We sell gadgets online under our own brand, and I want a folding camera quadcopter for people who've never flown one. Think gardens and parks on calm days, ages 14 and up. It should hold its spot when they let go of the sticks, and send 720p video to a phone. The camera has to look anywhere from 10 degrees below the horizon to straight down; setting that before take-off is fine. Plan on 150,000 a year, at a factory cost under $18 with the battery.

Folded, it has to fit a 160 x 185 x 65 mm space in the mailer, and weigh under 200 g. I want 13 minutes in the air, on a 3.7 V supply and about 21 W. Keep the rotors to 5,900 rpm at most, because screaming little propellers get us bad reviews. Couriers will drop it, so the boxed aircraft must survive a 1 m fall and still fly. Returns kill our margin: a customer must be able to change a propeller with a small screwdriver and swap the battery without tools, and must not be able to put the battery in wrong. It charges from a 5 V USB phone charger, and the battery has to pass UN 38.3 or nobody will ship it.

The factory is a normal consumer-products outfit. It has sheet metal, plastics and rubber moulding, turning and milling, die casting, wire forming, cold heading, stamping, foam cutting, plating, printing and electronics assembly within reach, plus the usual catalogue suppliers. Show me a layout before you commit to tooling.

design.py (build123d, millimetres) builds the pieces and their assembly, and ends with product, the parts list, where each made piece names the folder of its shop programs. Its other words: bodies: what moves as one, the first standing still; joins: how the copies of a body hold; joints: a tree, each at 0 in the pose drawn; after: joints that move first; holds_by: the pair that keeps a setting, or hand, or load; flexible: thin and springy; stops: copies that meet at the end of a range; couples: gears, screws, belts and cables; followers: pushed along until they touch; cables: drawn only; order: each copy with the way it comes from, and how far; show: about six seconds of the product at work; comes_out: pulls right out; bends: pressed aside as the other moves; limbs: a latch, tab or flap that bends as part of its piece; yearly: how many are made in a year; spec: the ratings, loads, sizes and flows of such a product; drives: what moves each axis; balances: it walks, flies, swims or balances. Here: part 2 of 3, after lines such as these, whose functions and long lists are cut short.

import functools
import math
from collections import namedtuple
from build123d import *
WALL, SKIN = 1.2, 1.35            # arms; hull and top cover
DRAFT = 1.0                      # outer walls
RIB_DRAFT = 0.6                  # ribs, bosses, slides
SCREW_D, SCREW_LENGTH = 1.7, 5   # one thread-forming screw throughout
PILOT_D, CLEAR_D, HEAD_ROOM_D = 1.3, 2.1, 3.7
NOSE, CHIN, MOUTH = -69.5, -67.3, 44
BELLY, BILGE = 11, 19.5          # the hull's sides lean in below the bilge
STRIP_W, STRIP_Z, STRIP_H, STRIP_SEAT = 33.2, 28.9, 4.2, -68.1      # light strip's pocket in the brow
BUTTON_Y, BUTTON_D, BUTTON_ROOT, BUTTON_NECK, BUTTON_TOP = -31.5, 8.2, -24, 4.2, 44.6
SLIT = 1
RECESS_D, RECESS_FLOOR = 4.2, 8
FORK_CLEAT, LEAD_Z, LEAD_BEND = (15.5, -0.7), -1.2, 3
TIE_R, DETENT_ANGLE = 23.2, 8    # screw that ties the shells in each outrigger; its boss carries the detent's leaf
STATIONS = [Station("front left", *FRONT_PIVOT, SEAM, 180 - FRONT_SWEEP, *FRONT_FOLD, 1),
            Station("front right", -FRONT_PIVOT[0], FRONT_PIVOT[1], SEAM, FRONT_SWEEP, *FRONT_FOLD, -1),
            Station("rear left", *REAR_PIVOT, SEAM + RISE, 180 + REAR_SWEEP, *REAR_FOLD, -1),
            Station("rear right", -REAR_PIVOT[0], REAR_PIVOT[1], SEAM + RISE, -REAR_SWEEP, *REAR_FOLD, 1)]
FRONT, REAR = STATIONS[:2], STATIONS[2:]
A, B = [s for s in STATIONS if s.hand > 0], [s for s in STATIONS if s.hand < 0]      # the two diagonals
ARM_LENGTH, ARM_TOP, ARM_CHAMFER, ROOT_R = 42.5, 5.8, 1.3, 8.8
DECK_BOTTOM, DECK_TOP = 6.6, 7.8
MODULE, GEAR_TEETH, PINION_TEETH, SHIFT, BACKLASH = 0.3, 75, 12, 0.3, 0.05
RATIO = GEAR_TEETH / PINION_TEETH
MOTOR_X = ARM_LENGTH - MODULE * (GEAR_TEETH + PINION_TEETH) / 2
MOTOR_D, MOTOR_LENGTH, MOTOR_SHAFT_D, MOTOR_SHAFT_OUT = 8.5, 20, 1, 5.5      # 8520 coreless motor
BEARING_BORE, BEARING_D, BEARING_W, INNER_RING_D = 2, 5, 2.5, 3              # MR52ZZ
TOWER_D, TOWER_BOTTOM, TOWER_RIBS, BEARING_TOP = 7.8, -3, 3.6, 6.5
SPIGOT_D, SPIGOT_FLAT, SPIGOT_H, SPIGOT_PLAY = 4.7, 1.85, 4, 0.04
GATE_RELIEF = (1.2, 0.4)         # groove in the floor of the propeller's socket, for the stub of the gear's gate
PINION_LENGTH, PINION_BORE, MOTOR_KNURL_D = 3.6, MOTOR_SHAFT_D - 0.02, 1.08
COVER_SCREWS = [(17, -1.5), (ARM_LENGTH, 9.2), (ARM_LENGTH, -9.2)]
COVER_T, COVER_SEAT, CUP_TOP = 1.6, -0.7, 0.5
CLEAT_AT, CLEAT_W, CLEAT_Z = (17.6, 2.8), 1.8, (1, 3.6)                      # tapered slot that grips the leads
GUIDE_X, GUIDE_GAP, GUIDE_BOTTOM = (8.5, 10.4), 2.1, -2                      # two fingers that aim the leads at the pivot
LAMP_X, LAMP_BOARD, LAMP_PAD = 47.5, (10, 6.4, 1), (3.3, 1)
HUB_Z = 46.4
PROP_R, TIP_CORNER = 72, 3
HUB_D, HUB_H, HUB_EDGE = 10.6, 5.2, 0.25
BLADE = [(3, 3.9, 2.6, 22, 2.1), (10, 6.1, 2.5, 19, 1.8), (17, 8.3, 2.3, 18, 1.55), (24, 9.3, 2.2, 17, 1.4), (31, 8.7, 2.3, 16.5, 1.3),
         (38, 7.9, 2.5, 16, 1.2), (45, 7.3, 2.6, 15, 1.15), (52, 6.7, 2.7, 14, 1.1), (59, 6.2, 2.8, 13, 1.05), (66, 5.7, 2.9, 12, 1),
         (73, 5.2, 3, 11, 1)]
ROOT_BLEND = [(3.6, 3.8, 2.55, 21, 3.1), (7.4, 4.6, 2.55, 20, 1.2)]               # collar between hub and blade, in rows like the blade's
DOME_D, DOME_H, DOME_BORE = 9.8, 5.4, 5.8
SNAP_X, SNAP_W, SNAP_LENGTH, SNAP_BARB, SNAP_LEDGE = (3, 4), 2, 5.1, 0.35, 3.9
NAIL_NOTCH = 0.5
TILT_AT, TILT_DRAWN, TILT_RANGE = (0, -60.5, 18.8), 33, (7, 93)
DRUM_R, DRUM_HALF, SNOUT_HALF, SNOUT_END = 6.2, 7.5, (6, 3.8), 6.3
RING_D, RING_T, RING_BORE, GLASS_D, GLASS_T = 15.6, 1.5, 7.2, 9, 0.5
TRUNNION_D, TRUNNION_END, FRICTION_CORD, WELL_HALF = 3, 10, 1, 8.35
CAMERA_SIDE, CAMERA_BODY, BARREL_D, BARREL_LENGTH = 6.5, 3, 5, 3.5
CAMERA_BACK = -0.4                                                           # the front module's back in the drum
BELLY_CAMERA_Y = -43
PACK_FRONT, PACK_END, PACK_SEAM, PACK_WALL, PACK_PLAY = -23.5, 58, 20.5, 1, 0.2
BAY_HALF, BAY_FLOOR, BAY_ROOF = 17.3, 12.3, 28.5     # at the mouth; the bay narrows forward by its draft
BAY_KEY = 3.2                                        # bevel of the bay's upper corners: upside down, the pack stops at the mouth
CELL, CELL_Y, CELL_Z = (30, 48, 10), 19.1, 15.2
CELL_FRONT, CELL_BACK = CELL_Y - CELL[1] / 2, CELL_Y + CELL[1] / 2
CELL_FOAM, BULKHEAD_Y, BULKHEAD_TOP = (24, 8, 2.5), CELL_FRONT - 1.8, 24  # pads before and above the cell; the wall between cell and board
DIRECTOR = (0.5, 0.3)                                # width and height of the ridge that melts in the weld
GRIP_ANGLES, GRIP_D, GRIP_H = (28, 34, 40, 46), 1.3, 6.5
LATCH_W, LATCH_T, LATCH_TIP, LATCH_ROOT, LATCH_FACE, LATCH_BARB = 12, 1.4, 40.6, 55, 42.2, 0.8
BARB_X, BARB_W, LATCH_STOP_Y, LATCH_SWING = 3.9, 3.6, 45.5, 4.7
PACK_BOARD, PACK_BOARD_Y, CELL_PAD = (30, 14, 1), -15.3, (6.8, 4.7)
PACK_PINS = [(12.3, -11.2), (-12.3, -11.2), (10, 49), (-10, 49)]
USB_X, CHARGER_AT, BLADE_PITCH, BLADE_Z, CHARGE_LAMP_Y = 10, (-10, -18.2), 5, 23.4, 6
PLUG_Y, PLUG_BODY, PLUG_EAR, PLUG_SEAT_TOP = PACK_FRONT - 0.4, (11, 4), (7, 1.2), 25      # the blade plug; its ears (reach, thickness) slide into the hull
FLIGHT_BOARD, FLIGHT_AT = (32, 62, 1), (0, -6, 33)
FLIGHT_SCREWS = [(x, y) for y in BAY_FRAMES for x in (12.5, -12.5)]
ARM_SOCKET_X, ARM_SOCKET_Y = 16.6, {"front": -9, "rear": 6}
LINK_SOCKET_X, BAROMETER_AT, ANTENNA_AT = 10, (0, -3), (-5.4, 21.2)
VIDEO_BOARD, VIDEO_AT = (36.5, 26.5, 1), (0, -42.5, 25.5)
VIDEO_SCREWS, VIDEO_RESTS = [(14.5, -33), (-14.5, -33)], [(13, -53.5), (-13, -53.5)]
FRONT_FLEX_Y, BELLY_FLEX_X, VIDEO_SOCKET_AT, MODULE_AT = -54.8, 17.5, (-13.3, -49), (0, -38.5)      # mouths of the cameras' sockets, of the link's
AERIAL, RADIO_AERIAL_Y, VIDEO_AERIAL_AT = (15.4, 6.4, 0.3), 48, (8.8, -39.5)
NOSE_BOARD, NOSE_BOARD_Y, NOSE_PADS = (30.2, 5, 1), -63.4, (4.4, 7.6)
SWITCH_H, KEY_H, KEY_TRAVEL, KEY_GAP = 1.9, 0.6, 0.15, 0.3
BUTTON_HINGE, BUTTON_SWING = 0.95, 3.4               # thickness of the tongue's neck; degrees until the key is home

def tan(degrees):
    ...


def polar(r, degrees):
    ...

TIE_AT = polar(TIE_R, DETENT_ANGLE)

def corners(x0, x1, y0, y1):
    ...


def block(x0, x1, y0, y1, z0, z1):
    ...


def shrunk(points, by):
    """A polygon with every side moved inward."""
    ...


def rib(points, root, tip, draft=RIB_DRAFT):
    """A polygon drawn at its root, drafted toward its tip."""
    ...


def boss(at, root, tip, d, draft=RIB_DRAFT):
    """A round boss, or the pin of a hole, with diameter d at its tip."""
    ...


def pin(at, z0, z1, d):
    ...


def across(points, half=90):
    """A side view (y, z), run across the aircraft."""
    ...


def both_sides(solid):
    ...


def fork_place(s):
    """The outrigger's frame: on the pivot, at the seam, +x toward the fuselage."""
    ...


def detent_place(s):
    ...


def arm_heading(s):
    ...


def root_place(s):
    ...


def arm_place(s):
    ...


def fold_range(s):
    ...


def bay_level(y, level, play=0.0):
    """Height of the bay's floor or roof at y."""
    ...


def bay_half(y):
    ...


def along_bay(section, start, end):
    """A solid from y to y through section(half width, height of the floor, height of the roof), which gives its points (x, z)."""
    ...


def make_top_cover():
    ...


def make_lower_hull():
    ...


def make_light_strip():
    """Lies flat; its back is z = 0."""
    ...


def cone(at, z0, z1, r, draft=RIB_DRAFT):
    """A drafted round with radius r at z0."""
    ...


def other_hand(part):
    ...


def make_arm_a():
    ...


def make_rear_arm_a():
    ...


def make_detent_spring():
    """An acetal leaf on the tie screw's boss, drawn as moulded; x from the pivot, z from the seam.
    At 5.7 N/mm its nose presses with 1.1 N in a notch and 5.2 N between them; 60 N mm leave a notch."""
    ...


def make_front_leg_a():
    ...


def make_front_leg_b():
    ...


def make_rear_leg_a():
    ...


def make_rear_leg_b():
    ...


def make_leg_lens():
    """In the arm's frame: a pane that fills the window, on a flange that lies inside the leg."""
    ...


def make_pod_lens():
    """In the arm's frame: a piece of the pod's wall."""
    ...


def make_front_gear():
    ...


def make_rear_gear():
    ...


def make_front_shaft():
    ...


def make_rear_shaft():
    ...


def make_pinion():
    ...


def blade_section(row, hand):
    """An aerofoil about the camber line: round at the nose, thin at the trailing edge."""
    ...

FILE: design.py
def propeller(hand):
    tip_half, (inner, outer), ledge = BLADE[-1][1] + 0.45, SNAP_X, HUB_H - SNAP_LEDGE
    with BuildPart() as prop:
        for rows in (BLADE, ROOT_BLEND):
            blade = Solid.make_loft([blade_section(row, hand) for row in rows])
            add([blade, blade.rotate(Axis.Z, 180)])
        with BuildSketch(Plane.XY.offset(-3)):
            RectangleRounded(2 * tip_half, 2 * PROP_R, TIP_CORNER)
            Rectangle(30, 2 * (PROP_R - TIP_CORNER - 0.5))
        extrude(amount=12, mode=Mode.INTERSECT)
        with BuildSketch(Plane.XZ):
            lean = HUB_H / 2 * tan(2)
            Polygon((0, 0), (HUB_D / 2 - lean, 0), (HUB_D / 2, HUB_H / 2), (HUB_D / 2 - lean, HUB_H - HUB_EDGE), (HUB_D / 2 - lean - HUB_EDGE, HUB_H), (0, HUB_H), align=None)
        revolve(axis=Axis.Z)
        # socket with two flats and its lead-in, and the screw's hole
        with BuildSketch():
            Circle(SPIGOT_D / 2 + SPIGOT_PLAY)
            Rectangle(2 * (SPIGOT_FLAT + SPIGOT_PLAY), SPIGOT_D + 1, mode=Mode.INTERSECT)
        extrude(amount=SPIGOT_H, mode=Mode.SUBTRACT)
        chamfer(prop.faces().sort_by(Axis.Z)[0].inner_wires()[0].edges(), 0.3)
        wide, deep = GATE_RELIEF
        add([pin((0, 0), 0, HUB_H, CLEAR_D), block(-wide / 2, wide / 2, 0.2 - SPIGOT_D / 2, SPIGOT_D / 2 - 0.2, SPIGOT_H, SPIGOT_H + deep)], mode=Mode.SUBTRACT)
        # windows with a ledge for the dome's legs, and a notch for a fingernail over each
        half, free = SNAP_W / 2 + 0.15, inner - SNAP_BARB
        for solid in (rib(corners(free - 0.04, outer + 0.08, -half, half), HUB_H, ledge), block(free, outer + SNAP_BARB + 0.05, -half, half, 0, ledge),
                      block(outer, HUB_D, -half - 0.3, half + 0.3, HUB_H - NAIL_NOTCH, HUB_H)):
            add(both_sides(solid), mode=Mode.SUBTRACT)
    return prop.part


def make_propeller_cw():
    return propeller(1)


def make_propeller_ccw():
    # one diagonal has the other hand, so that the aircraft holds its heading
    return propeller(-1)


def make_dome():
    """Each leg bends 0.3 under 4 N; 15 N pull the dome off."""
    r, (inner, outer) = DOME_D / 2, SNAP_X
    with BuildPart() as dome:
        with BuildSketch(Plane.XZ):
            with BuildLine():
                ThreePointArc((r, 0), (0.72 * r, 0.62 * DOME_H), (0.9, DOME_H - 0.2))
                ThreePointArc((0.9, DOME_H - 0.2), (0.57, DOME_H - 0.06), (0.2, DOME_H))
                Polyline((0.2, DOME_H), (0, DOME_H), (0, DOME_H - 1.4), (0.5, DOME_H - 1.4))
                ThreePointArc((0.5, DOME_H - 1.4), (2.2, 2.5), (DOME_BORE / 2, 0))
                Line((DOME_BORE / 2, 0), (r, 0))
            make_face()
        revolve(axis=Axis.Z)
        with BuildSketch(Plane.XZ):
            catch = 0.03 - SNAP_LEDGE
            Polygon((inner, 0), (inner + 0.05, -SNAP_LENGTH), (outer - 0.05, -SNAP_LENGTH), (outer + SNAP_BARB, catch - SNAP_BARB - 0.1),
                    (outer + SNAP_BARB, catch - SNAP_BARB), (outer, catch), (outer, 0), align=None)
            mirror(about=Plane.YZ)
        extrude(amount=SNAP_W / 2, both=True)
    return dome.part


# ================================================================ front camera
def cable_slot():
    return rib(corners(-0.7, 0.7, 4, 8), 0, 3, 3)


def make_camera_shell():
    """Half of the drum, with its split at z = 0 and its trunnion up; two alike make the drum."""
    wide, high = SNOUT_HALF
    with BuildPart() as shell:
        add([cone((0, 0), 0, DRUM_HALF, DRUM_R, DRAFT), rib(corners(-high, high, -SNOUT_END, 0), 0, wide)])
        chamfer(shell.edges().filter_by_position(Axis.Z, wide - 0.01, wide + 0.01).filter_by(Axis.Y), 1.5)
        add(pin((0, 0), DRUM_HALF, TRUNNION_END, TRUNNION_D))
        chamfer(shell.edges().group_by(Axis.Z)[-1], 0.3)
        with BuildSketch(Plane.XZ.offset(SNOUT_END - 0.5)):
            Circle(RING_BORE / 2 + 0.03)
            Rectangle(10, 5, align=(Align.CENTER, Align.MAX), mode=Mode.SUBTRACT)
        extrude(amount=0.5 + RING_T - GLASS_T - 0.05)
        add(cone((0, 0), 0, DRUM_HALF - 1, DRUM_R - 1, DRAFT), mode=Mode.SUBTRACT)
        with BuildSketch(Plane.XZ):
            Circle(BARREL_D / 2 + 0.05)
        extrude(amount=10, mode=Mode.SUBTRACT)
        # a web across the drum, whose square notch sets the camera level
        y, half = CAMERA_BACK - CAMERA_BODY / 2 - 0.5, CAMERA_SIDE / 2 + 0.03
        web = rib(corners(-DRUM_R, DRUM_R, y - 0.55, y + 0.55), DRUM_HALF - 0.5, 0) & cone((0, 0), 0, DRUM_HALF, DRUM_R - 0.5, DRAFT)
        add(web.cut(rib(corners(-half - 0.04, half + 0.04, y - 2, y + 2), 0, half), rib(corners(-half - 0.3, half + 0.3, y - 2, y + 2), 0, 0.4, 45)))
        # way of the flat cable; two bosses behind the camera, with a pin and a hole
        add(cable_slot(), mode=Mode.SUBTRACT)
        peg, hole = ((x, CAMERA_BACK + 1.6) for x in (2.3, -2.3))
        add([*[boss(at, DRUM_HALF - 0.5, 0, 3) for at in (peg, hole)], pin(peg, -1.7, 0, 1.1), boss(peg, -1.7, -1.9, 0.7, 45)])
        add(pin(hole, 0, 2.6, 1.25), mode=Mode.SUBTRACT)
    return shell.part


def make_lens_ring():
    r = RING_D / 2
    with BuildPart() as ring:
        with BuildSketch(Plane.XZ):
            Polygon((RING_BORE / 2 + 0.25, 0), (r, 0), (r - 0.05, RING_T - 0.3), (r - 0.3, RING_T), (r - 1, RING_T), (r - 1.3, RING_T - 0.3), (GLASS_D / 2 + 0.6, RING_T - 0.3),
                    (GLASS_D / 2 + 0.3, RING_T), (GLASS_D / 2 + 0.1, RING_T), (GLASS_D / 2 + 0.1, RING_T - GLASS_T), (RING_BORE / 2, RING_T - GLASS_T), (RING_BORE / 2, 0.25), align=None)
        revolve(axis=Axis.Z)
    return ring.part


# ================================================================ battery pack
def pack_outline(z, off, ears):
    """The case's plan at height z, moved in by off; with its ears, or as the room inside runs."""
    half, step = lambda y: bay_half(y) - PACK_PLAY, MOUTH + 0.05
    flank = [(half(PACK_FRONT) - 0.8, PACK_FRONT), (half(PACK_FRONT), PACK_FRONT + 0.8)]
    right = flank + ([(half(step), step), (BAY_HALF + 1.8, step), (BAY_HALF + 1.3, step + 1.5)] if ears else [(half(step + 3.2), step + 3.2)])
    points = [(x, y, z) for x, y in shrunk(right + [(0, PACK_END + 12)] + [(-x, y) for x, y in right[::-1]], off)]
    run = points[len(right) + 1:] + points[:len(right)]
    return Wire([*[Edge.make_line(a, b) for a, b in zip(run, run[1:])], Edge.make_three_point_arc(run[-1], (0, PACK_END - off, z), run[0])])


def pack_body(side, inset):
    """Upper (1) or lower (-1) half of the case: it tapers like its tunnel and ends in the shape of the tail; with an inset, the room in it."""
    level, step = BAY_ROOF if side > 0 else BAY_FLOOR, MOUTH + 0.05
    wires = [pack_outline(PACK_SEAM + side * high, inset + high * tan(DRAFT), not inset) for high in (0, 9)]
    skin = [(y, bay_level(y, level, PACK_PLAY * (side > 0) + 0.05 + inset)) for y in (-30, 60)]
    body, key = Solid.make_loft(wires, ruled=True) & across([(-30, PACK_SEAM - side), *skin, (60, PACK_SEAM - side)]), BAY_KEY + (PACK_PLAY + inset) * 1.5
    bevel = along_bay(lambda half, low, high: [(half + 1, high - key - 1), (half + 1, high + 1), (half - key - 1, high + 1)], PACK_FRONT - 1, step + inset)
    return body.cut(*both_sides(bevel)) if side > 0 else body


def finger_ribs(side):
    """On both ears of the pack, for thumb and finger."""
    half, rise = BAY_HALF + 1.3, PACK_END - MOUTH - 1.55
    r = (half ** 2 + rise ** 2) / (2 * rise)
    spots = [polar(r - 0.1, angle) for angle in GRIP_ANGLES]
    return [solid for x, y in spots for solid in both_sides(boss((x, y + PACK_END - r), PACK_SEAM, PACK_SEAM + side * GRIP_H, GRIP_D))]


def pack_floor(y):
    return bay_level(y, BAY_FLOOR, 0.05)


def make_battery_base():
    board = PACK_SEAM - PACK_BOARD[2]
    with BuildPart() as base:
        add([pack_body(-1, 0), *finger_ribs(-1)])
        add(pack_body(-1, PACK_WALL), mode=Mode.SUBTRACT)
        # latch: a tongue in the floor, with two barbs and a thumb ridge
        with BuildSketch(Plane.XY.offset(BELLY)):
            with Locations((0, LATCH_ROOT)):
                Rectangle(LATCH_W + 2 * SLIT, LATCH_ROOT - LATCH_TIP + SLIT, align=(Align.CENTER, Align.MAX))
                Rectangle(LATCH_W, LATCH_ROOT - LATCH_TIP, align=(Align.CENTER, Align.MAX), mode=Mode.SUBTRACT)
        extrude(amount=3, mode=Mode.SUBTRACT)
        with BuildSketch(Plane.YZ):
            Polygon(*[(y, pack_floor(y) + t) for y, t in ((LATCH_TIP, 0.5), (LATCH_ROOT + 1.2, 0.5), (LATCH_ROOT + 1.2, LATCH_T), (LATCH_TIP, LATCH_T))], align=None)
        extrude(amount=LATCH_W / 2, both=True)
        z = pack_floor(LATCH_FACE)
        with BuildSketch(Plane.YZ.offset(BARB_X), Plane.YZ.offset(-BARB_X)):
            Polygon((LATCH_TIP, z + 0.3), (LATCH_TIP, z), (LATCH_FACE - 0.4, z - LATCH_BARB), (LATCH_FACE, z - LATCH_BARB), (LATCH_FACE, z + 0.3), align=None)
        extrude(amount=BARB_W / 2, both=True)
        with BuildSketch(Plane.YZ):
            Polygon((MOUTH + 0.8, z + 0.3), (MOUTH + 1.1, z - 0.9), (MOUTH + 2, z - 0.9), (MOUTH + 2.6, z + 0.3), align=None)
        extrude(amount=LATCH_W / 2 - 0.5, both=True)
        # the cell's cradle: three rails, a wall toward the board with a lead-in for the foam, two stops behind
        root, inside = pack_floor(MOUTH) + 0.3, pack_body(-1, PACK_WALL / 2)
        add([rib(corners(x - 0.55, x + 0.55, BULKHEAD_Y - 0.5, CELL_BACK + 0.5 if x else LATCH_TIP - 2), root, CELL_Z) & inside for x in (10, 0, -10)])
        wall = rib(corners(-20, 20, BULKHEAD_Y - 1.15, BULKHEAD_Y + 0.05), root, BULKHEAD_TOP)
        wall = wall.cut(across([(BULKHEAD_Y - 0.55, BULKHEAD_TOP), (BULKHEAD_Y + 0.45, BULKHEAD_TOP), (BULKHEAD_Y + 0.45, BULKHEAD_TOP - 2)]))
        add([wall & inside, wall & rib(corners(-CELL[0] / 2 + 1, CELL[0] / 2 - 1, BULKHEAD_Y - 3, CELL_FRONT), PACK_SEAM, BULKHEAD_TOP)])
        add(both_sides(rib(corners(LATCH_W / 2 + SLIT + 1, 20, CELL_BACK, CELL_BACK + 1.1), root, PACK_SEAM) & inside))
        # posts with pins that locate the board and the lid
        add([solid for k, at in enumerate(PACK_PINS) for solid in (
            boss(at, pack_floor(at[1]) + 0.5, board if k < 2 else PACK_SEAM - 0.1, 3), pin(at, board - 1, PACK_SEAM + 1.5, 1.4), boss(at, PACK_SEAM + 1.5, PACK_SEAM + 1.8, 0.8, 45))])
        # the energy director of the ultrasonic weld runs round the rim, and melts against the lid's flat one
        wide, high = DIRECTOR
        outer, inner = (Solid.make_loft([pack_outline(z, PACK_WALL / 2 + side * half, False) for z, half in ((PACK_SEAM, wide / 2), (PACK_SEAM + high, 0.03))], ruled=True)
                        for side in (-1, 1))
        add(outer.cut(inner, block(-5.2, USB_X + 4.4, PACK_FRONT - 1, PACK_FRONT + 2, PACK_SEAM - 1, PACK_SEAM + 1)))
    return base.part


def pack_openings():
    """Ways to the power socket and to the micro-USB B socket (7.5 x 2.5)."""
    return [rib(corners(-5, 5, PACK_FRONT - 1, PACK_FRONT + 2), PACK_SEAM, PACK_SEAM + 5.7, 3),
            rib(corners(USB_X - 4.2, USB_X + 4.2, PACK_FRONT - 1, PACK_FRONT + 2), PACK_SEAM, PACK_SEAM + 3.3, 3)]


def make_battery_lid():
    with BuildPart() as lid:
        add([pack_body(1, 0), *finger_ribs(1)])
        add([pack_body(1, PACK_WALL), *pack_openings()], mode=Mode.SUBTRACT)
        add([boss(at, bay_level(at[1], BAY_ROOF) - 0.8, PACK_SEAM + 0.1, 3.4, DRAFT) & pack_body(1, PACK_WALL / 2) for at in PACK_PINS])
        add([boss(at, PACK_SEAM, PACK_SEAM + 4.5, 1.4, DRAFT) for at in PACK_PINS], mode=Mode.SUBTRACT)
        # a post that stops the latch under the thumb; the window of the charging lamp
        front = LATCH_STOP_Y - 1.5
        add(boss((0, LATCH_STOP_Y), BAY_ROOF - 0.8, pack_floor(front) + LATCH_T + (LATCH_ROOT - front) * tan(LATCH_SWING) + 0.02, 3))
        add(pin((0, PACK_BOARD_Y + CHARGE_LAMP_Y), PACK_SEAM + 4, BAY_ROOF, 1.5), mode=Mode.SUBTRACT)
    return lid.part


# ================================================================ boards
def bare_board(size, corner, holes=(), hole_d=CLEAR_D):
    with BuildPart() as board:
        with BuildSketch():
            RectangleRounded(size[0], size[1], corner)
            if holes:
                with Locations(*holes):
                    Circle(hole_d / 2, mode=Mode.SUBTRACT)
        extrude(amount=size[2])
    return board.part


FLIGHT_HOLES = [(x, y - FLIGHT_AT[1]) for x, y in FLIGHT_SCREWS]
VIDEO_HOLES = [(x, y - VIDEO_AT[1]) for x, y in VIDEO_SCREWS]
PACK_HOLES, PACK_HOLE_D = [(x, y - PACK_BOARD_Y) for x, y in PACK_PINS[:2]], 1.6


def make_flight_board():
    return bare_board(FLIGHT_BOARD, 2, FLIGHT_HOLES)


def make_video_board():
    return bare_board(VIDEO_BOARD, 1, VIDEO_HOLES)


def make_battery_board():
    return bare_board(PACK_BOARD, 1, PACK_HOLES, PACK_HOLE_D)


def make_lamp_board():
    return bare_board(LAMP_BOARD, 0.5)


def make_nose_lamp_board():
    return bare_board(NOSE_BOARD, 0.5)


FOAM_PAD = (7, 6, 3)


def make_barometer_pad():
    return bare_board(FOAM_PAD, 1)


def make_cell_pad():
    return bare_board(CELL_FOAM, 1)


# ================================================================ bought parts
def tube(outer, inner, length):
    with BuildPart() as part:
        with BuildSketch():
            Circle(outer / 2)
            if inner:
                Circle(inner / 2, mode=Mode.SUBTRACT)
        extrude(amount=length)
    return part.part


def make_screw():
    with BuildPart() as screw:
        with BuildSketch(Plane.XZ):
            Polygon((0, -SCREW_LENGTH), (0.15, -SCREW_LENGTH), (SCREW_D / 2, 1.36 - SCREW_LENGTH), (SCREW_D / 2, 0), (1.6, 0), (1.6, 0.8), (1.1, 1.4), (0, 1.4), align=None)
        revolve(axis=Axis.Z)
        with BuildSketch(Plane.XY.offset(1.4)):
            Rectangle(1.7, 0.4)
            Rectangle(0.4, 1.7)
        extrude(amount=-0.8, mode=Mode.SUBTRACT)
    return screw.part


def make_motor():
    """The front face is z = 0."""
    with BuildPart() as motor:
        Cylinder(MOTOR_D / 2, MOTOR_LENGTH, align=(Align.CENTER, Align.CENTER, Align.MAX))
        chamfer(motor.edges().filter_by(GeomType.CIRCLE), 0.3)
        add(pin((0, 0), 2 - MOTOR_LENGTH, 0, MOTOR_SHAFT_D + 0.04), mode=Mode.SUBTRACT)
    return motor.part


def make_motor_shaft():
    with BuildPart() as shaft:
        add(pin((0, 0), 2.05 - MOTOR_LENGTH, MOTOR_SHAFT_OUT, MOTOR_SHAFT_D))
        # straight knurl under the pinion
        with BuildSketch(Plane.XY.offset(MOTOR_SHAFT_OUT - 0.4)):
            with PolarLocations(MOTOR_KNURL_D / 2 - 0.1, 8):
                Circle(0.1)
        extrude(amount=0.8 - PINION_LENGTH)
    return shaft.part


def make_friction_ring():
    with BuildPart() as ring:
        Torus((TRUNNION_D + FRICTION_CORD) / 2, FRICTION_CORD / 2)
    return ring.part


def make_camera():
    """The barrel rises from the body's face at z = 0."""
    with BuildPart() as camera:
        Box(CAMERA_SIDE, CAMERA_SIDE, CAMERA_BODY, align=(Align.CENTER, Align.CENTER, Align.MAX))
        add(pin((0, 0), 0, BARREL_LENGTH, BARREL_D))
        add(boss((0, 0), BARREL_LENGTH, BARREL_LENGTH - 0.5, 1.8, 55), mode=Mode.SUBTRACT)
    return camera.part


def make_cell():
    with BuildPart() as cell:
        Box(*CELL, align=(Align.CENTER, Align.CENTER, Align.MIN))
        fillet(cell.edges().filter_by(Axis.Y), 2)
    return cell.part


def make_aerial():
    return bare_board(AERIAL, 0.5)


def make_blade_plug():
    """Hangs under the flight board, its pointed blades toward the battery and its ears in the hull's channel."""
    (wide, deep), (reach, ear), z, bottom = PLUG_BODY, PLUG_EAR, BLADE_Z - FLIGHT_AT[2], PACK_SEAM + 0.3 - FLIGHT_AT[2]
    with BuildPart() as plug:
        add(both_sides(block(BLADE_PITCH / 2 - 0.3, BLADE_PITCH / 2 + 0.3, 0, 5, z - 1.5, z + 1.5)))
        chamfer(plug.edges().group_by(Axis.Y)[-1], 0.25)
        add([block(-wide / 2, wide / 2, -deep, 0, bottom, 0), block(-reach, reach, -deep, ear - deep, bottom, 0)])
    return plug.part


def make_blade_socket():
    with BuildPart() as socket:
        add(block(-4.5, 4.5, 0, 6, 0, 5.4))
        z = BLADE_Z - PACK_SEAM
        add(both_sides(block(BLADE_PITCH / 2 - 0.31, BLADE_PITCH / 2 + 0.31, 0, 5.4, z - 1.9, z + 1.9)), mode=Mode.SUBTRACT)
        chamfer([edge for wire in socket.faces().sort_by(Axis.Y)[0].inner_wires() for edge in wire.edges()], 0.4)
    return socket.part


def make_usb_socket():
    """Micro-USB B; the mouth is at y = 0 and looks to -y."""
    with BuildPart() as socket:
        add(block(-3.75, 3.75, 0, 5, 0, 2.5))
        add(block(-3.45, 3.45, 0, 4.2, 0.3, 2.2), mode=Mode.SUBTRACT)
        add(block(-1.85, 1.85, 0.6, 4.5, 1.2, 1.8))
    return socket.part


def make_charger():
    """SOP-8, with its thermal pad on the board."""
    with BuildPart() as charger:
        Box(4.9, 3.9, 1.6, align=(Align.CENTER, Align.CENTER, Align.MIN))
        with GridLocations(1.27, 4.9, 4, 2):
            Box(0.4, 1.1, 0.4, align=(Align.CENTER, Align.CENTER, Align.MIN))
    return charger.part


def flex_socket(ways):
    """Hirose FH12, 0.5 pitch, with its flip lock on top; the mouth is at y = 0 and looks to -y."""
    half = (ways + 1) / 4
    with BuildPart() as socket:
        add(block(-half - 1.3, half + 1.3, 0, 5.6, 0, 2))
        add(block(-half, half, 0, 3.5, 0.7, 1.1), mode=Mode.SUBTRACT)
    return socket.part


def make_aerial_socket():
    """Hirose U.FL."""
    with BuildPart() as socket:
        add([block(-1.3, 1.3, -1.3, 1.3, 0, 0.35), pin((0, 0), 0.35, 1.25, 2)])
    return socket.part


def make_aerial_plug():
    """Its lead leaves toward +y."""
    with BuildPart() as plug:
        add([pin((0, 0), 0.4, 2.2, 2.8), block(-0.7, 0.7, 0, 3.4, 1, 2.2)])
        add(pin((0, 0), 0.4, 1.3, 1.98), mode=Mode.SUBTRACT)
    return plug.part


EH, SH = (12.5, 8.2, 4.3, 2.5), (6, 4.3, 2.9, 1)      # JST EH and SH, 4 ways: width, depth, height, pitch


def socket_housing(size):
    """Side entry; the mouth is at y = 0 and looks to -y."""
    width, depth, height, _ = size
    with BuildPart() as socket:
        add(block(-width / 2, width / 2, 0, depth, 0, height))
        add([block(0.5 - width / 2, width / 2 - 0.5, 0, depth - 1.5, 0.5, height - 0.6), block(-1, 1, 0, depth - 2.5, 1, height)], mode=Mode.SUBTRACT)
    return socket.part


def plug_housing(size):
    width, depth, height, _ = size
    with BuildPart() as plug:
        add([block(0.49 - width / 2, width / 2 - 0.49, 0, depth - 1.5, 0.5, height - 0.65), block(-0.9, 0.9, 0, depth - 2.6, 1, height - 0.1),
             block(-width / 2, width / 2, -0.9, -0.1, 0.5, height - 0.3), block(1 - width / 2, width / 2 - 1, -0.2, 0.1, 0.6, height - 0.7)])
    return plug.part


def make_switch():
    with BuildPart() as switch:
        Box(4.2, 3.2, SWITCH_H, align=(Align.CENTER, Align.CENTER, Align.MIN))
        add(pin((0, 0), 0.5, SWITCH_H, 2.06), mode=Mode.SUBTRACT)
    return switch.part


def make_switch_key():
    with BuildPart() as key:
        add(pin((0, 0), 0.5 + KEY_TRAVEL, SWITCH_H + KEY_H, 2))
    return key.part


# ================================================================ places
def on_arm(s, x, y, z, turn=(0, 0, 0)):
    """A place on an arm; y is counted toward the side that the arm folds to."""
    return arm_place(s) * Location((x, s.hand * y, z), turn)


def rotor_place(s, z):
    """The blades lie along the fuselage."""
    x, y, _ = on_arm(s, ARM_LENGTH, 0, 0).position
    return Location((x, y, z))


def pinion_place(s):
    mesh = 180 / PINION_TEETH + (arm_heading(s) + 180) * RATIO
    return on_arm(s, MOTOR_X, 0, DECK_BOTTOM + MOTOR_SHAFT_OUT - PINION_LENGTH, (0, 0, mesh))


FLIP = (180, 0, 0)
TILT_PLACE = Location(TILT_AT, (TILT_DRAWN, 0, 0))
FLIGHT_TOP, VIDEO_TOP = FLIGHT_AT[2] + FLIGHT_BOARD[2], VIDEO_AT[2] + VIDEO_BOARD[2]
BEARING_PLACES = [on_arm(s, ARM_LENGTH, 0, z) for s in STATIONS for z in (BEARING_TOP - BEARING_W, TOWER_BOTTOM)]
ARM_SOCKETS = [Location((math.copysign(ARM_SOCKET_X, s.x), ARM_SOCKET_Y[s.name.split()[0]], FLIGHT_TOP), (0, 0, math.copysign(90, s.x))) for s in STATIONS]
# nose lamps and video link on the flight board; the link's other end on the video board
LINK_SOCKETS = [*[Location((x, FLIGHT_AT[1] - FLIGHT_BOARD[1] / 2 + 0.6, FLIGHT_TOP)) for x in (LINK_SOCKET_X, -LINK_SOCKET_X)],
                Location((*VIDEO_SOCKET_AT, VIDEO_TOP))]
# the cameras' sockets lie on top of the video board: the front one's at its front edge, the belly one's at its left edge
FLEX_SOCKETS = [Location((0, FRONT_FLEX_Y, VIDEO_TOP)), Location((BELLY_FLEX_X, BELLY_CAMERA_Y, VIDEO_TOP), (0, 0, 90))]
NOSE_LAMPS = Location((0, NOSE_BOARD_Y, STRIP_Z), (90, 0, 0))
CELL_PADS = [Location((0, CELL_FRONT, CELL_Z + CELL_FOAM[1] / 2 + 0.3), (90, 0, 0)), Location((0, CELL_Y - 6, CELL_Z + CELL[2]))]
# the receiver's on the tail's floor, the video board's on the belly
AERIALS = [Location((0, RADIO_AERIAL_Y, bay_level(RADIO_AERIAL_Y, BAY_ROOF) + SKIN), (RIB_DRAFT, 0, 0)), Location((*VIDEO_AERIAL_AT, BELLY + SKIN), (0, 0, 90))]
ARM_LAMPS = [on_arm(s, LAMP_X, 0, 0.1 + LAMP_BOARD[1] / 2, (90, 90, 0)) for s in STATIONS]

if __name__ == "__main__":
    arm_a, rear_arm_a = make_arm_a(), make_rear_arm_a()
    screw, motor, motor_shaft, pinion, dome = make_screw(), make_motor(), make_motor_shaft(), make_pinion(), make_dome()
    front_gear, rear_gear, front_shaft, rear_shaft = make_front_gear(), make_rear_gear(), make_front_shaft(), make_rear_shaft()
    cw, ccw, shell, camera, lamp = make_propeller_cw(), make_propeller_ccw(), make_camera_shell(), make_camera(), make_lamp_board()
    leg_lens, pod_lens, spring, friction, cell_pad = make_leg_lens(), make_pod_lens(), make_detent_spring(), make_friction_ring(), make_cell_pad()
    outer_ring, inner_ring, aerial = tube(BEARING_D, INNER_RING_D + 0.1, BEARING_W), tube(INNER_RING_D, BEARING_BORE, BEARING_W), make_aerial()
    arm_socket, arm_plug, link_socket, link_plug = socket_housing(EH), plug_housing(EH), socket_housing(SH), plug_housing(SH)
    assembly = Compound(children=[
        Location() * make_lower_hull(),  # Lower hull-1
        Location() * make_top_cover(),  # Top cover-1
        Location((0, STRIP_SEAT, STRIP_Z), (90, 0, 0)) * make_light_strip(),  # Light strip-1
        arm_place(A[0]) * arm_a,  # Arm A-1
        arm_place(B[0]) * other_hand(arm_a),  # Arm B-1
        arm_place(A[1]) * rear_arm_a,  # Rear arm A-1
        arm_place(B[1]) * other_hand(rear_arm_a),  # Rear arm B-1
        arm_place(A[0]) * make_front_leg_a(),  # Front leg A-1
        arm_place(B[0]) * make_front_leg_b(),  # Front leg B-1
        arm_place(A[1]) * make_rear_leg_a(),  # Rear leg A-1
        arm_place(B[1]) * make_rear_leg_b(),  # Rear leg B-1
        *[arm_place(s) * leg_lens for s in STATIONS],  # Leg lens
        *[arm_place(s) * pod_lens for s in STATIONS],  # Pod lens
        *[place * lamp for place in ARM_LAMPS],  # Lamp board
        NOSE_LAMPS * make_nose_lamp_board(),  # Nose lamp board-1
        *[on_arm(s, MOTOR_X, 0, DECK_BOTTOM) * motor for s in STATIONS],  # Motor
        *[on_arm(s, MOTOR_X, 0, DECK_BOTTOM) * motor_shaft for s in STATIONS],  # Motor shaft
        *[pinion_place(s) * pinion for s in STATIONS],  # Pinion
        *[place * outer_ring for place in BEARING_PLACES],  # Bearing outer ring
        *[place * inner_ring for place in BEARING_PLACES],  # Bearing inner ring
        *[rotor_place(s, s.z) * front_shaft for s in FRONT],  # Front shaft
        *[rotor_place(s, s.z) * rear_shaft for s in REAR],  # Rear shaft
        *[rotor_place(s, s.z) * front_gear for s in FRONT],  # Front gear
        *[rotor_place(s, s.z) * rear_gear for s in REAR],  # Rear gear
        *[rotor_place(s, HUB_Z) * cw for s in B],  # Propeller CW
        *[rotor_place(s, HUB_Z) * ccw for s in A],  # Propeller CCW
        *[rotor_place(s, HUB_Z + HUB_H) * dome for s in STATIONS],  # Dome
        *[detent_place(s) * spring for s in STATIONS],  # Detent spring
        *[TILT_PLACE * Rotation(0, turn, 0) * shell for turn in (90, -90)],  # Camera shell
        TILT_PLACE * Location((0, -SNOUT_END, 0), (90, 0, 0)) * make_lens_ring(),  # Lens ring-1
        TILT_PLACE * Location((0, GLASS_T - SNOUT_END - RING_T, 0), (90, 0, 0)) * tube(GLASS_D, 0, GLASS_T),  # Lens window-1
        *[TILT_PLACE * Location((side * (DRUM_HALF + WELL_HALF) / 2, 0, 0), (0, 90, 0)) * friction for side in (1, -1)],  # Friction ring
        TILT_PLACE * Location((0, CAMERA_BACK - CAMERA_BODY, 0), (90, 0, 0)) * camera,  # Camera-1
        Location((0, BELLY_CAMERA_Y, BELLY + BARREL_LENGTH + 0.2), FLIP) * make_camera(),  # Belly camera-1
        Location(VIDEO_AT) * make_video_board(),  # Video board-1
        FLEX_SOCKETS[0] * flex_socket(24),  # Camera socket-1
        FLEX_SOCKETS[1] * flex_socket(10),  # Belly camera socket-1
        Location(FLIGHT_AT) * make_flight_board(),  # Flight board-1
        Location((*BAROMETER_AT, FLIGHT_TOP)) * make_barometer_pad(),  # Barometer pad-1
        Location((0, BUTTON_Y, FLIGHT_TOP)) * make_switch(),  # Power switch-1
        Location((0, BUTTON_Y, FLIGHT_TOP)) * make_switch_key(),  # Power switch key-1
        *[place * arm_socket for place in ARM_SOCKETS],  # Arm socket
        *[place * arm_plug for place in ARM_SOCKETS],  # Arm plug
        *[place * link_socket for place in LINK_SOCKETS],  # Link socket
        *[place * link_plug for place in LINK_SOCKETS],  # Link plug
        *[place * aerial for place in AERIALS],  # Aerial
        Location((*ANTENNA_AT, FLIGHT_TOP)) * make_aerial_socket(),  # Aerial socket-1
        Location((*ANTENNA_AT, FLIGHT_TOP)) * make_aerial_plug(),  # Aerial plug-1
        Location((0, PLUG_Y, FLIGHT_AT[2])) * make_blade_plug(),  # Blade plug-1
        Location() * make_battery_base(),  # Battery base-1
        Location() * make_battery_lid(),  # Battery lid-1
        Location((0, CELL_Y, CELL_Z)) * make_cell(),  # Cell-1
        *[place * cell_pad for place in CELL_PADS],  # Cell pad
        Location((0, PACK_BOARD_Y, PACK_SEAM - PACK_BOARD[2])) * make_battery_board(),  # Battery board-1
        Location((0, PACK_FRONT + 0.1, PACK_SEAM)) * make_blade_socket(),  # Blade socket-1
        Location((USB_X, PACK_FRONT + 0.1, PACK_SEAM)) * make_usb_socket(),  # USB socket-1
        Location((*CHARGER_AT, PACK_SEAM)) * make_charger(),  # Charger-1
        *[on_arm(s, *at, COVER_SEAT, FLIP) * screw for s in STATIONS for at in COVER_SCREWS],  # Leg screw
        *[rotor_place(s, HUB_Z + HUB_H) * screw for s in STATIONS],  # Propeller screw
        *[fork_place(s) * Pos(0, 0, RECESS_FLOOR) * screw for s in STATIONS],  # Pivot screw
        *[fork_place(s) * Location((TIE_AT[0], s.hand * TIE_AT[1], -SKIN), FLIP) * screw for s in STATIONS],  # Shell screw
        *[Location((*at, FLIGHT_TOP)) * screw for at in FLIGHT_SCREWS],  # Board screw
        *[Location((*at, VIDEO_TOP)) * screw for at in VIDEO_SCREWS],  # Board screw
    ])


# ================================================================ the product
X, Y, Z = [1, 0, 0], [0, 1, 0], [0, 0, 1]
UP, DOWN = Z, [0, 0, -1]
BLACK, GLOSS, RED, STEEL = "#2b2b2d plastic", "#0c0c0d plastic", "#5a1a1e plastic", "stainless steel"


def point(place, x=0, y=0, z=0):
    return [round(v, 3) for v in (place * Pos(x, y, z)).position]


def way(place, x=0, y=0, z=0):
    return [round(a - b, 4) for a, b in zip((place * Pos(x, y, z)).position, place.position)]


def copies(s):
    """The names of the pieces at one corner."""
    k, end, side = STATIONS.index(s) + 1, s.name.split()[0].title(), "A" if s.hand > 0 else "B"
    pair, diagonal = 2 - k % 2, 1 if s in FRONT else 2
    return dict(arm=f"{'Arm' if s in FRONT else 'Rear arm'} {side}-1", leg=f"{end} leg {side}-1", leg_lens=f"Leg lens-{k}", pod_lens=f"Pod lens-{k}", lamp=f"Lamp board-{k}",
                motor=f"Motor-{k}", armature=f"Motor shaft-{k}", pinion=f"Pinion-{k}", shaft=f"{end} shaft-{pair}", gear=f"{end} gear-{pair}",
                outer=[f"Bearing outer ring-{2 * k - n}" for n in (1, 0)], inner=[f"Bearing inner ring-{2 * k - n}" for n in (1, 0)],
                screws=[f"Leg screw-{3 * k - n}" for n in (2, 1, 0)], prop=f"Propeller {'CCW' if s.hand > 0 else 'CW'}-{diagonal}",
                prop_screw=f"Propeller screw-{k}", dome=f"Dome-{k}", spring=f"Detent spring-{k}")


def numbered(name, count, first=1):
    return [f"{name}-{k}" for k in range(first, first + count)]


def moulded(folder, material="ABS", finish=BLACK):
    return {"folder": folder, "material": material, "finish": finish}


def corner_bodies(s):
    c = copies(s)
    return {f"{s.name} arm": [c["arm"], c["leg"], c["leg_lens"], c["pod_lens"], c["lamp"], c["motor"], *c["outer"], *c["screws"]],
            f"{s.name} rotor": [c["gear"], c["shaft"], *c["inner"], c["prop"], c["prop_screw"], c["dome"]],
            f"{s.name} motor": [c["armature"], c["pinion"]]}


def corner_joins(s):
    c = copies(s)
    # the inner rings are a light push fit on the ground shaft, which is drawn at their size
    return [[c["leg_lens"], c["leg"], "glue"], [c["pod_lens"], c["arm"], "glue"], [c["motor"], c["arm"], "press"], [c["pinion"], c["armature"], "press"],
            *[[ring, c["arm"], "press"] for ring in c["outer"]], *[[ring, c["shaft"], "press"] for ring in c["inner"]],
            [c["shaft"], c["gear"], "press"], [c["dome"], c["prop"], "snap"], [c["spring"], "Top cover-1", "press"]]

def corner_joints(s):
    """A front arm swings once the two propellers on its side are turned out of each other's way; a rear arm follows the front one."""
    c, side = copies(s), s.name.split()[1]
    first = ({f"rear {side} rotor": 45, f"front {side} rotor": -35} if s in FRONT else {f"front {side} fold": fold_range(FRONT[0]), f"front {side} rotor": 18})
    spin = [0, 0, s.hand]
    return [{"name": f"{s.name} fold", "type": "hinge", "on": "frame", "moves": f"{s.name} arm", "at": [s.x, s.y, s.z], "axis": [0, 0, -s.hand],
             "range": [0, fold_range(s)], "after": first, "holds_by": [c["spring"], c["arm"]]},
            {"name": f"{s.name} rotor", "type": "hinge", "on": f"{s.name} arm", "moves": f"{s.name} rotor", "at": point(rotor_place(s, s.z)), "axis": spin,
             "after": {f"{t.name} fold": fold_range(t) for t in STATIONS if t.name.endswith(side)}},
            {"name": f"{s.name} motor", "type": "hinge", "on": f"{s.name} arm", "moves": f"{s.name} motor", "at": point(arm_place(s), MOTOR_X), "axis": spin}]


def corner_steps(s):
    c = copies(s)
    return {"group": s.name, "steps": [
        {"put": [c["arm"]]},
        {"put": [c["outer"][0], c["inner"][0]], "from": UP, "travel": 10},
        {"put": [c["outer"][1], c["inner"][1]], "from": DOWN, "travel": 10},
        {"put": [c["shaft"]], "from": DOWN, "travel": 30},
        {"put": [c["gear"]], "from": UP, "travel": 20},
        {"group": f"{s.name} motor", "steps": [{"put": [c["motor"], c["armature"]]}, {"put": [c["pinion"]], "from": UP, "travel": 8}]},
        {"put": [f"@{s.name} motor"], "from": DOWN, "travel": 20},
        {"put": [c["lamp"], c["pod_lens"]], "from": DOWN, "travel": 12},
        {"group": f"{s.name} leg", "steps": [{"put": [c["leg"]]}, {"put": [c["leg_lens"]], "from": UP, "travel": 20}]},
        {"put": [f"@{s.name} leg"], "from": DOWN, "travel": 20},
        {"put": c["screws"], "from": DOWN, "travel": 8}]}


def lead(d, colour, *runs):
    """A wire through runs of points, each run on one body."""
    spots = [(body, Vector(p)) for body, points in runs for p in points]
    steps = [b[1] - a[1] for a, b in zip(spots, spots[1:])]
    heading = lambda k: sum((step / step.length ** 2 for step in steps[max(k - 1, 0):k + 1]), Vector()).normalized()
    return {"d": d, "finish": f"{colour} plastic", "through": [[body, [round(v, 2) for v in p], [round(v, 3) for v in heading(k)]] for k, (body, p) in enumerate(spots)]}


def corner_leads(s):
    """Motor pair (AWG 26) and lamp pair, each one lead above the other: up the leg, along the arm, across the pivot's axis and through the outrigger to their plug.
    Cleats in arm and outrigger fix the length between them, so the fold only bends it: straight when open, a bight within the fork when folded."""
    leads, socket, out, motor_end = [], ARM_SOCKETS[STATIONS.index(s)], math.copysign(1, s.x), DECK_BOTTOM - MOTOR_LENGTH
    # red and blue mark the motors that turn clockwise, seen from the pinion; through the mesh they drive the CCW propellers
    colours = ["red", "blue"] if s.hand > 0 else ["white", "black"]
    for k, (d, colour) in enumerate(zip((0.9, 0.9, 0.6, 0.6), colours + ["red", "black"])):
        side = (1 if k % 2 else -1) * (s.hand if k > 1 else 1)
        u, v, y = -0.3 if k < 2 else 0.45, side * d / 2, side * LAMP_PAD[0]
        start = ([(MOTOR_X, side * 0.9, motor_end), *[(26.6 + polar(2.85, a)[0], side * (0.9 - a / 400), motor_end - 0.5 - polar(2.85, a)[1]) for a in range(0, 181, 45)],
                  (23.75, v, -11), (23.75, v - 0.2, -4), (23.7 - v / 2, v / 2, -1.4)] if k < 2 else
                 [(LAMP_X, y, 4.3), (46.6, y, 4.2), (44.9, side * 4.2, 3.3), (42.5, side * 4.8, 2.4), (39.5, side * 4.4, 1.2), (36.5, side * 3.8, -1.2),
                  (32.5, side * 4.1, -3.5), (29, side * 4.85, -4), (25.4, side * 3.5, -3.6), (23.1, 0.5 + side * 1.2, -1.6)])
        channel = [(22.6 + v / 2, 0.9 + u, 1 + v), (20.2, 2.3 + u, 2.4 + v), (CLEAT_AT[0], CLEAT_AT[1] + u, 2.5 + v), (15.2, 2.4 + u, 2.1 + v)]
        guide = [(12.9, 0.9 + u, 0.7 + v), (GUIDE_X[1], u, -0.9 + v), (GUIDE_X[0], u, LEAD_Z + v)]
        r, end_angle = LEAD_BEND - 0.3 - u, 222 if s in FRONT else 240
        bight = [(s.bight[0] + c, s.bight[1] + n, LEAD_Z + v) for c, n in (polar(r, end_angle + (85 - end_angle) * step / 3) for step in range(4))]
        fork = [(9.5, -0.5 - u, LEAD_Z + v), (FORK_CLEAT[0], FORK_CLEAT[1] - u, LEAD_Z + v), (TIE_R, -2.3 - u, v), (s.reach - 9, -2.5 - u, 1.2 + v)]
        x, behind = out * (20.7 - u), math.copysign(1, s.y)
        end = point(socket, (k - 1.5) * EH[3], -0.9, EH[2] / 2)
        r = abs(x - end[0]) - 0.2
        turn = [(end[0] + out * (0.2 + c), end[1] + behind * (r - n), end[2] + v * c / r) for c, n in (polar(r, a) for a in range(0, 91, 30))]
        inside = [(x, -27 - v, 27.5 + v), (x, -21.5 - v / 2, 34.4 + v)] if s in FRONT else [(out * (19.9 - u), 24.5, 35.4 + v), (x, 18, 36.1 + v)]
        leads.append(lead(d, colour, (f"{s.name} arm", [point(place, x, s.hand * y, z) for place, run in ((arm_place(s), start + channel), (root_place(s), guide)) for x, y, z in run]),
                          ("frame", [point(fork_place(s), x, s.hand * y, z) for x, y, z in bight + fork] + inside + turn + [end])))
    return leads


def body_leads():
    leads, link_z = [], SH[2] / 2
    for k, (x, colour) in enumerate(zip(NOSE_PADS, ("red", "black"))):
        start, end = point(NOSE_LAMPS, x), point(LINK_SOCKETS[0], (k - 1.5) * SH[3], -0.9, link_z)
        leads.append(lead(0.6, colour, ("frame", [start, (x, -61.5, STRIP_Z + 0.2), (x - 1 - k, -56, 31.5), (2.5 + k, -49, 33.5), (end[0] - 2, -43, 35), (end[0], end[1] - 2, end[2]), end])))
    for k, colour in enumerate(("red", "black", "yellow", "white")):
        start, end = (point(socket, (k - 1.5) * SH[3], -0.9, link_z) for socket in LINK_SOCKETS[1:])
        leads.append(lead(0.6, colour, ("frame", [start, (start[0], -47, start[2]), (end[0], -51.5, 34.4), (end[0], -54.2, 31), (end[0], -52, 28.2), end])))
    # the front camera's flat cable lies over the drum and comes back in a loop that rolls as the drum tilts; the belly camera's comes up round the board's edge
    front, belly = ([point(socket, 0, y, 0.9) for y in (-1, 3)] for socket in FLEX_SOCKETS)
    wrap = [point(TILT_PLACE, 0, *polar(r, a)) for r, a in ((CAMERA_BACK, 0), (DRUM_R - 0.6, 0), (DRUM_R + 0.2, 8), (DRUM_R + 0.2, 25), (DRUM_R + 0.2, 45))]
    loop = [(0, -60.3, 25.5), (0, -61.4, 26.8), (0, -60.2, 28), (0, -58, 27.6)]
    rise = [(x, BELLY_CAMERA_Y, z) for x, z in ((CAMERA_SIDE / 2, BELLY + BARREL_LENGTH + CAMERA_BODY), (10, 19), (18, 22.5), (20.3, 25.4))]
    x, y = ANTENNA_AT
    leads += [lead(0.15, "orange", ("camera", wrap), ("frame", loop + front)), lead(0.15, "orange", ("frame", rise + belly)),
              lead(0.8, "grey", ("frame", [(x, y + 3.4, FLIGHT_TOP + 1.6), (x, y + 7, FLIGHT_TOP + 1.8), (x / 2, 35, 35), (0, 42, 31.5), point(AERIALS[0], 0, 0, 0.7)])),
              lead(0.8, "grey", ("frame", [(MODULE_AT[0] + 4.5, MODULE_AT[1] + 5.5, 29.7), (8.5, -29.8, 29.3), (10.3, -26.8, 25), (10.3, -26.8, 18), (9.8, -30.5, 13.8),
                                           point(AERIALS[1], 0, 0, 0.7)]))]
    # the cell's two flat tabs arch over the wall, and are spot-welded from above to nickel pads on the board
    for x, colour in ((CELL_PAD[0], "red"), (-CELL_PAD[0], "black")):
        pad = PACK_BOARD_Y + CELL_PAD[1]
        arch = [(CELL_FRONT, BULKHEAD_TOP + 0.6), (BULKHEAD_Y - 0.4, BULKHEAD_TOP + 0.9), (BULKHEAD_Y - 1.8, BULKHEAD_TOP - 0.4), (BULKHEAD_Y - 2, PACK_SEAM + 1.4),
                (pad + 0.5, PACK_SEAM + 0.15), (pad - 1, PACK_SEAM + 0.08)]
        leads.append(lead(0.15, colour, ("battery", [(x, y, z) for y, z in arch])))
    return leads


MOTOR = "coreless brushed DC motor 8520, 8.5 x 20, 3.7 V, 53000 rpm, with knurled shaft and suppression capacitor"
BEARING = "ball bearing MR52ZZ 2 x 5 x 2.5"
SWITCH = "tactile switch PTS810 4.2 x 3.2 x 2.5, 1.6 N"
SCREW = {"bought": f"TAPPING {SCREW_D}x{SCREW_LENGTH}", "finish": "blackened steel"}
LENS_WAY = way(TILT_PLACE, 0, -1)
VIDEO_SOCKETS = ["Link socket-3", "Camera socket-1", "Belly camera socket-1"]

product = {
    "name": "JD-folding camera quadcopter, toy drone",
    "yearly": 150000,
    "balances": True,
    "pieces": {
        "Lower hull": moulded("lower_hull"),
        "Top cover": moulded("top_cover"),
        "Light strip": moulded("light_strip", "PC", RED),
        "Arm A": moulded("arm_a"),
        "Arm B": moulded("arm_b"),
        "Rear arm A": moulded("rear_arm_a"),
        "Rear arm B": moulded("rear_arm_b"),
        "Front leg A": moulded("front_leg_a"),
        "Front leg B": moulded("front_leg_b"),
        "Rear leg A": moulded("rear_leg_a"),
        "Rear leg B": moulded("rear_leg_b"),
        "Leg lens": moulded("leg_lens", "PC", RED),
        "Pod lens": moulded("pod_lens", "PC", RED),
        "Pinion": moulded("pinion", "PA6"),
        "Front gear": moulded("front_gear", "acetal (POM)", "#1e1e20 plastic"),
        "Rear gear": moulded("rear_gear", "acetal (POM)", "#1e1e20 plastic"),
        "Front shaft": {"folder": "front_shaft", "material": "stainless steel 420", "finish": STEEL},
        "Rear shaft": {"folder": "rear_shaft", "material": "stainless steel 420", "finish": STEEL},
        "Propeller CW": moulded("propeller_cw", "PP", GLOSS),
        "Propeller CCW": moulded("propeller_ccw", "PP", GLOSS),
        "Dome": moulded("dome", finish="chrome"),
        "Detent spring": {**moulded("detent_spring", "acetal (POM)"), "flexible": True},
        "Camera shell": moulded("camera_shell", finish=GLOSS),
        "Lens ring": moulded("lens_ring", finish=GLOSS),
        "Battery base": moulded("battery_base"),
        "Battery lid": moulded("battery_lid"),
        "Barometer pad": {"folder": "barometer_pad", "material": "foam", "finish": "black foam"},
        "Cell pad": {"folder": "cell_pad", "material": "foam", "finish": "black foam"},
        **{name: {"folder": name.lower().replace(" ", "_"), "material": "FR4", "finish": "green plastic"} for name in ("Flight board", "Video board", "Battery board", "Lamp board", "Nose lamp board")},
        "Motor": {"bought": MOTOR, "material": "steel", "finish": STEEL, "grams": 5.4},
        "Motor shaft": {"bought": MOTOR, "material": "steel", "finish": STEEL, "grams": 0.14},
        "Bearing outer ring": {"bought": BEARING, "material": "steel", "finish": STEEL, "grams": 0.14},
        "Bearing inner ring": {"bought": BEARING, "material": "steel", "finish": STEEL, "grams": 0.06},
        "Friction ring": {"bought": f"ORING {TRUNNION_D}x{FRICTION_CORD}"},
        "Lens window": {"bought": "cover glass 9 x 0.5, anti-reflection coated", "material": "glass", "finish": "clear", "grams": 0.08},
        "Camera": {"bought": "camera module 720p with JPEG encoder, 6.5 x 6.5, 2.8 V, with 24-way flat cable", "material": "plastic", "finish": "black plastic", "grams": 0.5},
        "Belly camera": {"bought": "camera module VGA with SPI output, 6.5 x 6.5, 2.8 V, with 10-way flat cable", "material": "plastic", "finish": "black plastic", "grams": 0.5},
        "Camera socket": {"bought": "flat cable socket FH12-24S, flip lock", "material": "PA6", "finish": "white plastic", "grams": 0.25},
        "Belly camera socket": {"bought": "flat cable socket FH12-10S, flip lock", "material": "PA6", "finish": "white plastic", "grams": 0.13},
        "Cell": {"bought": "LiPo pouch cell 103048, 3.7 V 1.3 Ah 20C, with flat tabs", "material": "aluminium", "finish": "aluminium", "grams": 28},
        "Power switch": {"bought": SWITCH, "material": "plastic", "finish": STEEL, "grams": 0.05},
        "Power switch key": {"bought": SWITCH, "material": "plastic", "finish": "black plastic", "grams": 0.01},
        "Arm socket": {"bought": "JST EH socket S4B-EH, 4 ways, 3 A", "material": "PA6", "finish": "white plastic", "grams": 0.3},
        "Arm plug": {"bought": "JST EH plug EHR-4, keyed, 3 A", "material": "PA6", "finish": "white plastic", "grams": 0.3},
        "Link socket": {"bought": "JST SH socket SM04B-SRSS, 4 ways", "material": "PA6", "finish": "white plastic", "grams": 0.08},
        "Link plug": {"bought": "JST SH plug SHR-04V, keyed", "material": "PA6", "finish": "white plastic", "grams": 0.05},
        "Aerial": {"bought": "self-adhesive 2.4 GHz antenna 15.4 x 6.4, with coaxial lead", "material": "copper", "finish": "black plastic", "grams": 0.15},
        "Aerial socket": {"bought": "coaxial socket U.FL-R-SMT-1", "material": "brass", "finish": "brass", "grams": 0.02},
        "Aerial plug": {"bought": "coaxial plug U.FL-LP-040, on the antenna's lead", "material": "brass", "finish": "brass", "grams": 0.05},
        "Blade plug": {"bought": "battery blade plug with mounting ears, 2 poles at 5 mm, 15 A", "material": "PA6", "finish": "black plastic", "grams": 0.9},
        "Blade socket": {"bought": "battery blade socket, 2 poles at 5 mm, 15 A", "material": "PA6", "finish": "black plastic", "grams": 0.6},
        "USB socket": {"bought": "micro-USB B socket, surface mount, 7.5 x 5 x 2.5", "material": "steel", "finish": STEEL, "grams": 0.3},
        "Charger": {"bought": "lithium cell charger TP4056, SOP-8, 4.2 V, set to 0.5 A", "material": "plastic", "finish": "black plastic", "grams": 0.08},
        **{f"{place} screw": SCREW for place in ("Leg", "Propeller", "Pivot", "Shell", "Board")},
    },
    "bodies": {
        "frame": ["Lower hull-1", "Top cover-1"],
        **{body: names for s in STATIONS for body, names in corner_bodies(s).items()},
        "camera": [*numbered("Camera shell", 2), "Lens ring-1", "Lens window-1", "Camera-1", *numbered("Friction ring", 2)],
        "battery": ["Battery base-1", "Battery lid-1", "Cell-1", *numbered("Cell pad", 2), "Battery board-1", "Blade socket-1", "USB socket-1", "Charger-1"],
        "switch key": ["Power switch key-1"],
    },
    "joins": [
        *[join for s in STATIONS for join in corner_joins(s)],
        ["Light strip-1", "Top cover-1", "glue"], *[[name, "Cell-1", "glue"] for name in numbered("Cell pad", 2)],
        ["Camera shell-1", "Camera shell-2", "glue"], ["Lens ring-1", "Camera shell-1", "glue"], ["Lens ring-1", "Camera shell-2", "glue"],
        ["Lens window-1", "Lens ring-1", "glue"], ["Camera-1", "Camera shell-1", "glue"],
        # aerials and cell pads are self-adhesive, the cell lies on double-sided tape, and the barometer's pad sticks by its rim alone
        *[[name, "Lower hull-1", "glue"] for name in ("Belly camera-1", "Nose lamp board-1", *numbered("Aerial", 2))],
        *[[name, "Flight board-1", "solder"] for name in (*numbered("Arm socket", 4), *numbered("Link socket", 2), "Blade plug-1", "Power switch-1", "Aerial socket-1")],
        *[[name, "Video board-1", "solder"] for name in VIDEO_SOCKETS], ["Barometer pad-1", "Flight board-1", "glue"],
        # the plugs hold by their housings' friction latches
        *[[f"Arm plug-{k}", f"Arm socket-{k}", "press"] for k in (1, 2, 3, 4)], *[[f"Link plug-{k}", f"Link socket-{k}", "press"] for k in (1, 2, 3)],
        ["Aerial plug-1", "Aerial socket-1", "press"], *[[name, "Battery board-1", "solder"] for name in ("Blade socket-1", "USB socket-1", "Charger-1")], ["Cell-1", "Battery base-1", "glue"], ["Battery lid-1", "Battery base-1", "weld"],
    ],
    "joints": [
        *[joint for s in STATIONS for joint in corner_joints(s)],
        {"name": "camera tilt", "type": "hinge", "on": "frame", "moves": "camera", "at": TILT_AT, "axis": X,
         "range": [angle - TILT_DRAWN for angle in TILT_RANGE], "holds_by": ["Friction ring-1", "Lower hull-1"]},
        {"name": "battery slide", "type": "slide", "on": "frame", "moves": "battery", "at": [0, MOUTH, PACK_SEAM], "axis": Y, "range": [0, MOUTH - PACK_FRONT + 2],
         "comes_out": True, "after": {"battery latch": LATCH_SWING}, "holds_by": ["Battery base-1", "Lower hull-1"]},
        {"name": "switch key", "type": "slide", "on": "frame", "moves": "switch key", "at": [0, BUTTON_Y, FLIGHT_TOP], "axis": DOWN, "range": [0, KEY_TRAVEL]},
    ],
    "limbs": [
        {"name": "battery latch", "of": "Battery base-1", "box": [[-LATCH_W / 2 - 0.3, LATCH_TIP - 0.3, BELLY], [LATCH_W / 2 + 0.3, LATCH_ROOT, CELL_Z]],
         "at": [0, LATCH_ROOT, pack_floor(LATCH_ROOT) + PACK_WALL / 2], "axis": [-1, 0, 0], "range": [0, LATCH_SWING]},
        {"name": "power button", "of": "Top cover-1", "box": [[-BUTTON_D / 2 - 0.2, BUTTON_Y - BUTTON_D / 2 - 0.2, FLIGHT_TOP], [BUTTON_D / 2 + 0.2, BUTTON_ROOT, BUTTON_TOP + 2]],
         "at": [0, BUTTON_ROOT, BUTTON_TOP + 0.3], "axis": X, "range": [0, BUTTON_SWING]},
    ],
    "stops": [
        *[{"joint": f"{s.name} fold", "at": at, "between": [copies(s)["arm"], "Top cover-1"]} for s in STATIONS for at in (0, fold_range(s))],
        {"joint": "camera tilt", "at": TILT_RANGE[0] - TILT_DRAWN, "between": ["Lens ring-1", "Top cover-1"]},
        {"joint": "camera tilt", "at": TILT_RANGE[1] - TILT_DRAWN, "between": ["Lens ring-1", "Lower hull-1"]},
        {"joint": "battery latch", "at": LATCH_SWING, "between": ["battery latch", "Battery lid-1"]},
        {"joint": "battery slide", "at": 0, "between": ["Battery base-1", "Lower hull-1"]},
    ],
    "couples": [{"follows": f"{s.name} motor", "drive": f"{s.name} rotor", "ratio": -RATIO, "between": [copies(s)["pinion"], copies(s)["gear"]]} for s in STATIONS],
    "bends": [[copies(s)["spring"], copies(s)["arm"]] for s in STATIONS],
    "followers": [{"joint": "switch key", "between": ["Power switch key-1", "power button"], "toward": -1}],
    # 0.87 mN m lasting (1.5 A) and 1.25 at the peak (2.1 A) from the motor, through 75:12 at 90%. Hover takes 4.5 mN m at 4700 rpm;
    # the rotors reach 5900 rpm and lift 1.5 times the weight on a full cell, 1.3 times at 3.7 V.
    "drives": [{"joint": f"{s.name} rotor", "by": [copies(s)["motor"], copies(s)["armature"]], "rated": 0.0049, "peak": 0.007, "speed": 35400, "brake": False} for s in STATIONS],
    # Rails
    #   VBAT  3.7 V, 5 A in hover, 9 A peak: cell, 15 A fuse and protection on the battery board, blade connector, flight board's plane
    #   +3V0  3.0 V, 40 mA: regulator on the flight board, for controller, inertial sensor, barometer and radio
    #   VLAMP 3.7 V, 0.1 A: from VBAT through a resettable 0.2 A fuse; the lamps' return has one too
    #   VCAM  3.7 V, 0.4 A (0.55 A on an empty cell): switched from VBAT, by the link cable to the video board, whose step-up converter holds 3.66 V;
    #         from that, three regulators make 3.3 V for the module, and 2.8 and 1.5 V for the cameras
    #   VBUS  5 V, 0.5 A: micro-USB socket, to the charger on the battery board
    # Each motor (2.1 A at full throttle, 5.4 A if blocked): a low-side MOSFET with its diode and a 20 milliohm shunt, by pins 3 and 4 of the arm's 3 A plug;
    # the controller reads each shunt, holds the mean current under 2.5 A, and stops all motors when one stays there for 0.3 s.
    # From this current and the motor's voltage it works out each rotor's speed, and holds it to 5900 rpm.
    # Each pod's two lamps (20 mA): pins 1 and 2, lamp MOSFET. Nose lamps: the lamp MOSFET, by the left link plug.
    # Front camera: flat cable to the video module's parallel port. Belly camera: flat cable to its SPI port, so that it holds the place while the front one streams.
    # Button: the controller's wake-up pin; it stops the motors.
    "cables": [*[wire for s in STATIONS for wire in corner_leads(s)], *body_leads()],
    "order": [
        {"put": ["Lower hull-1"]},
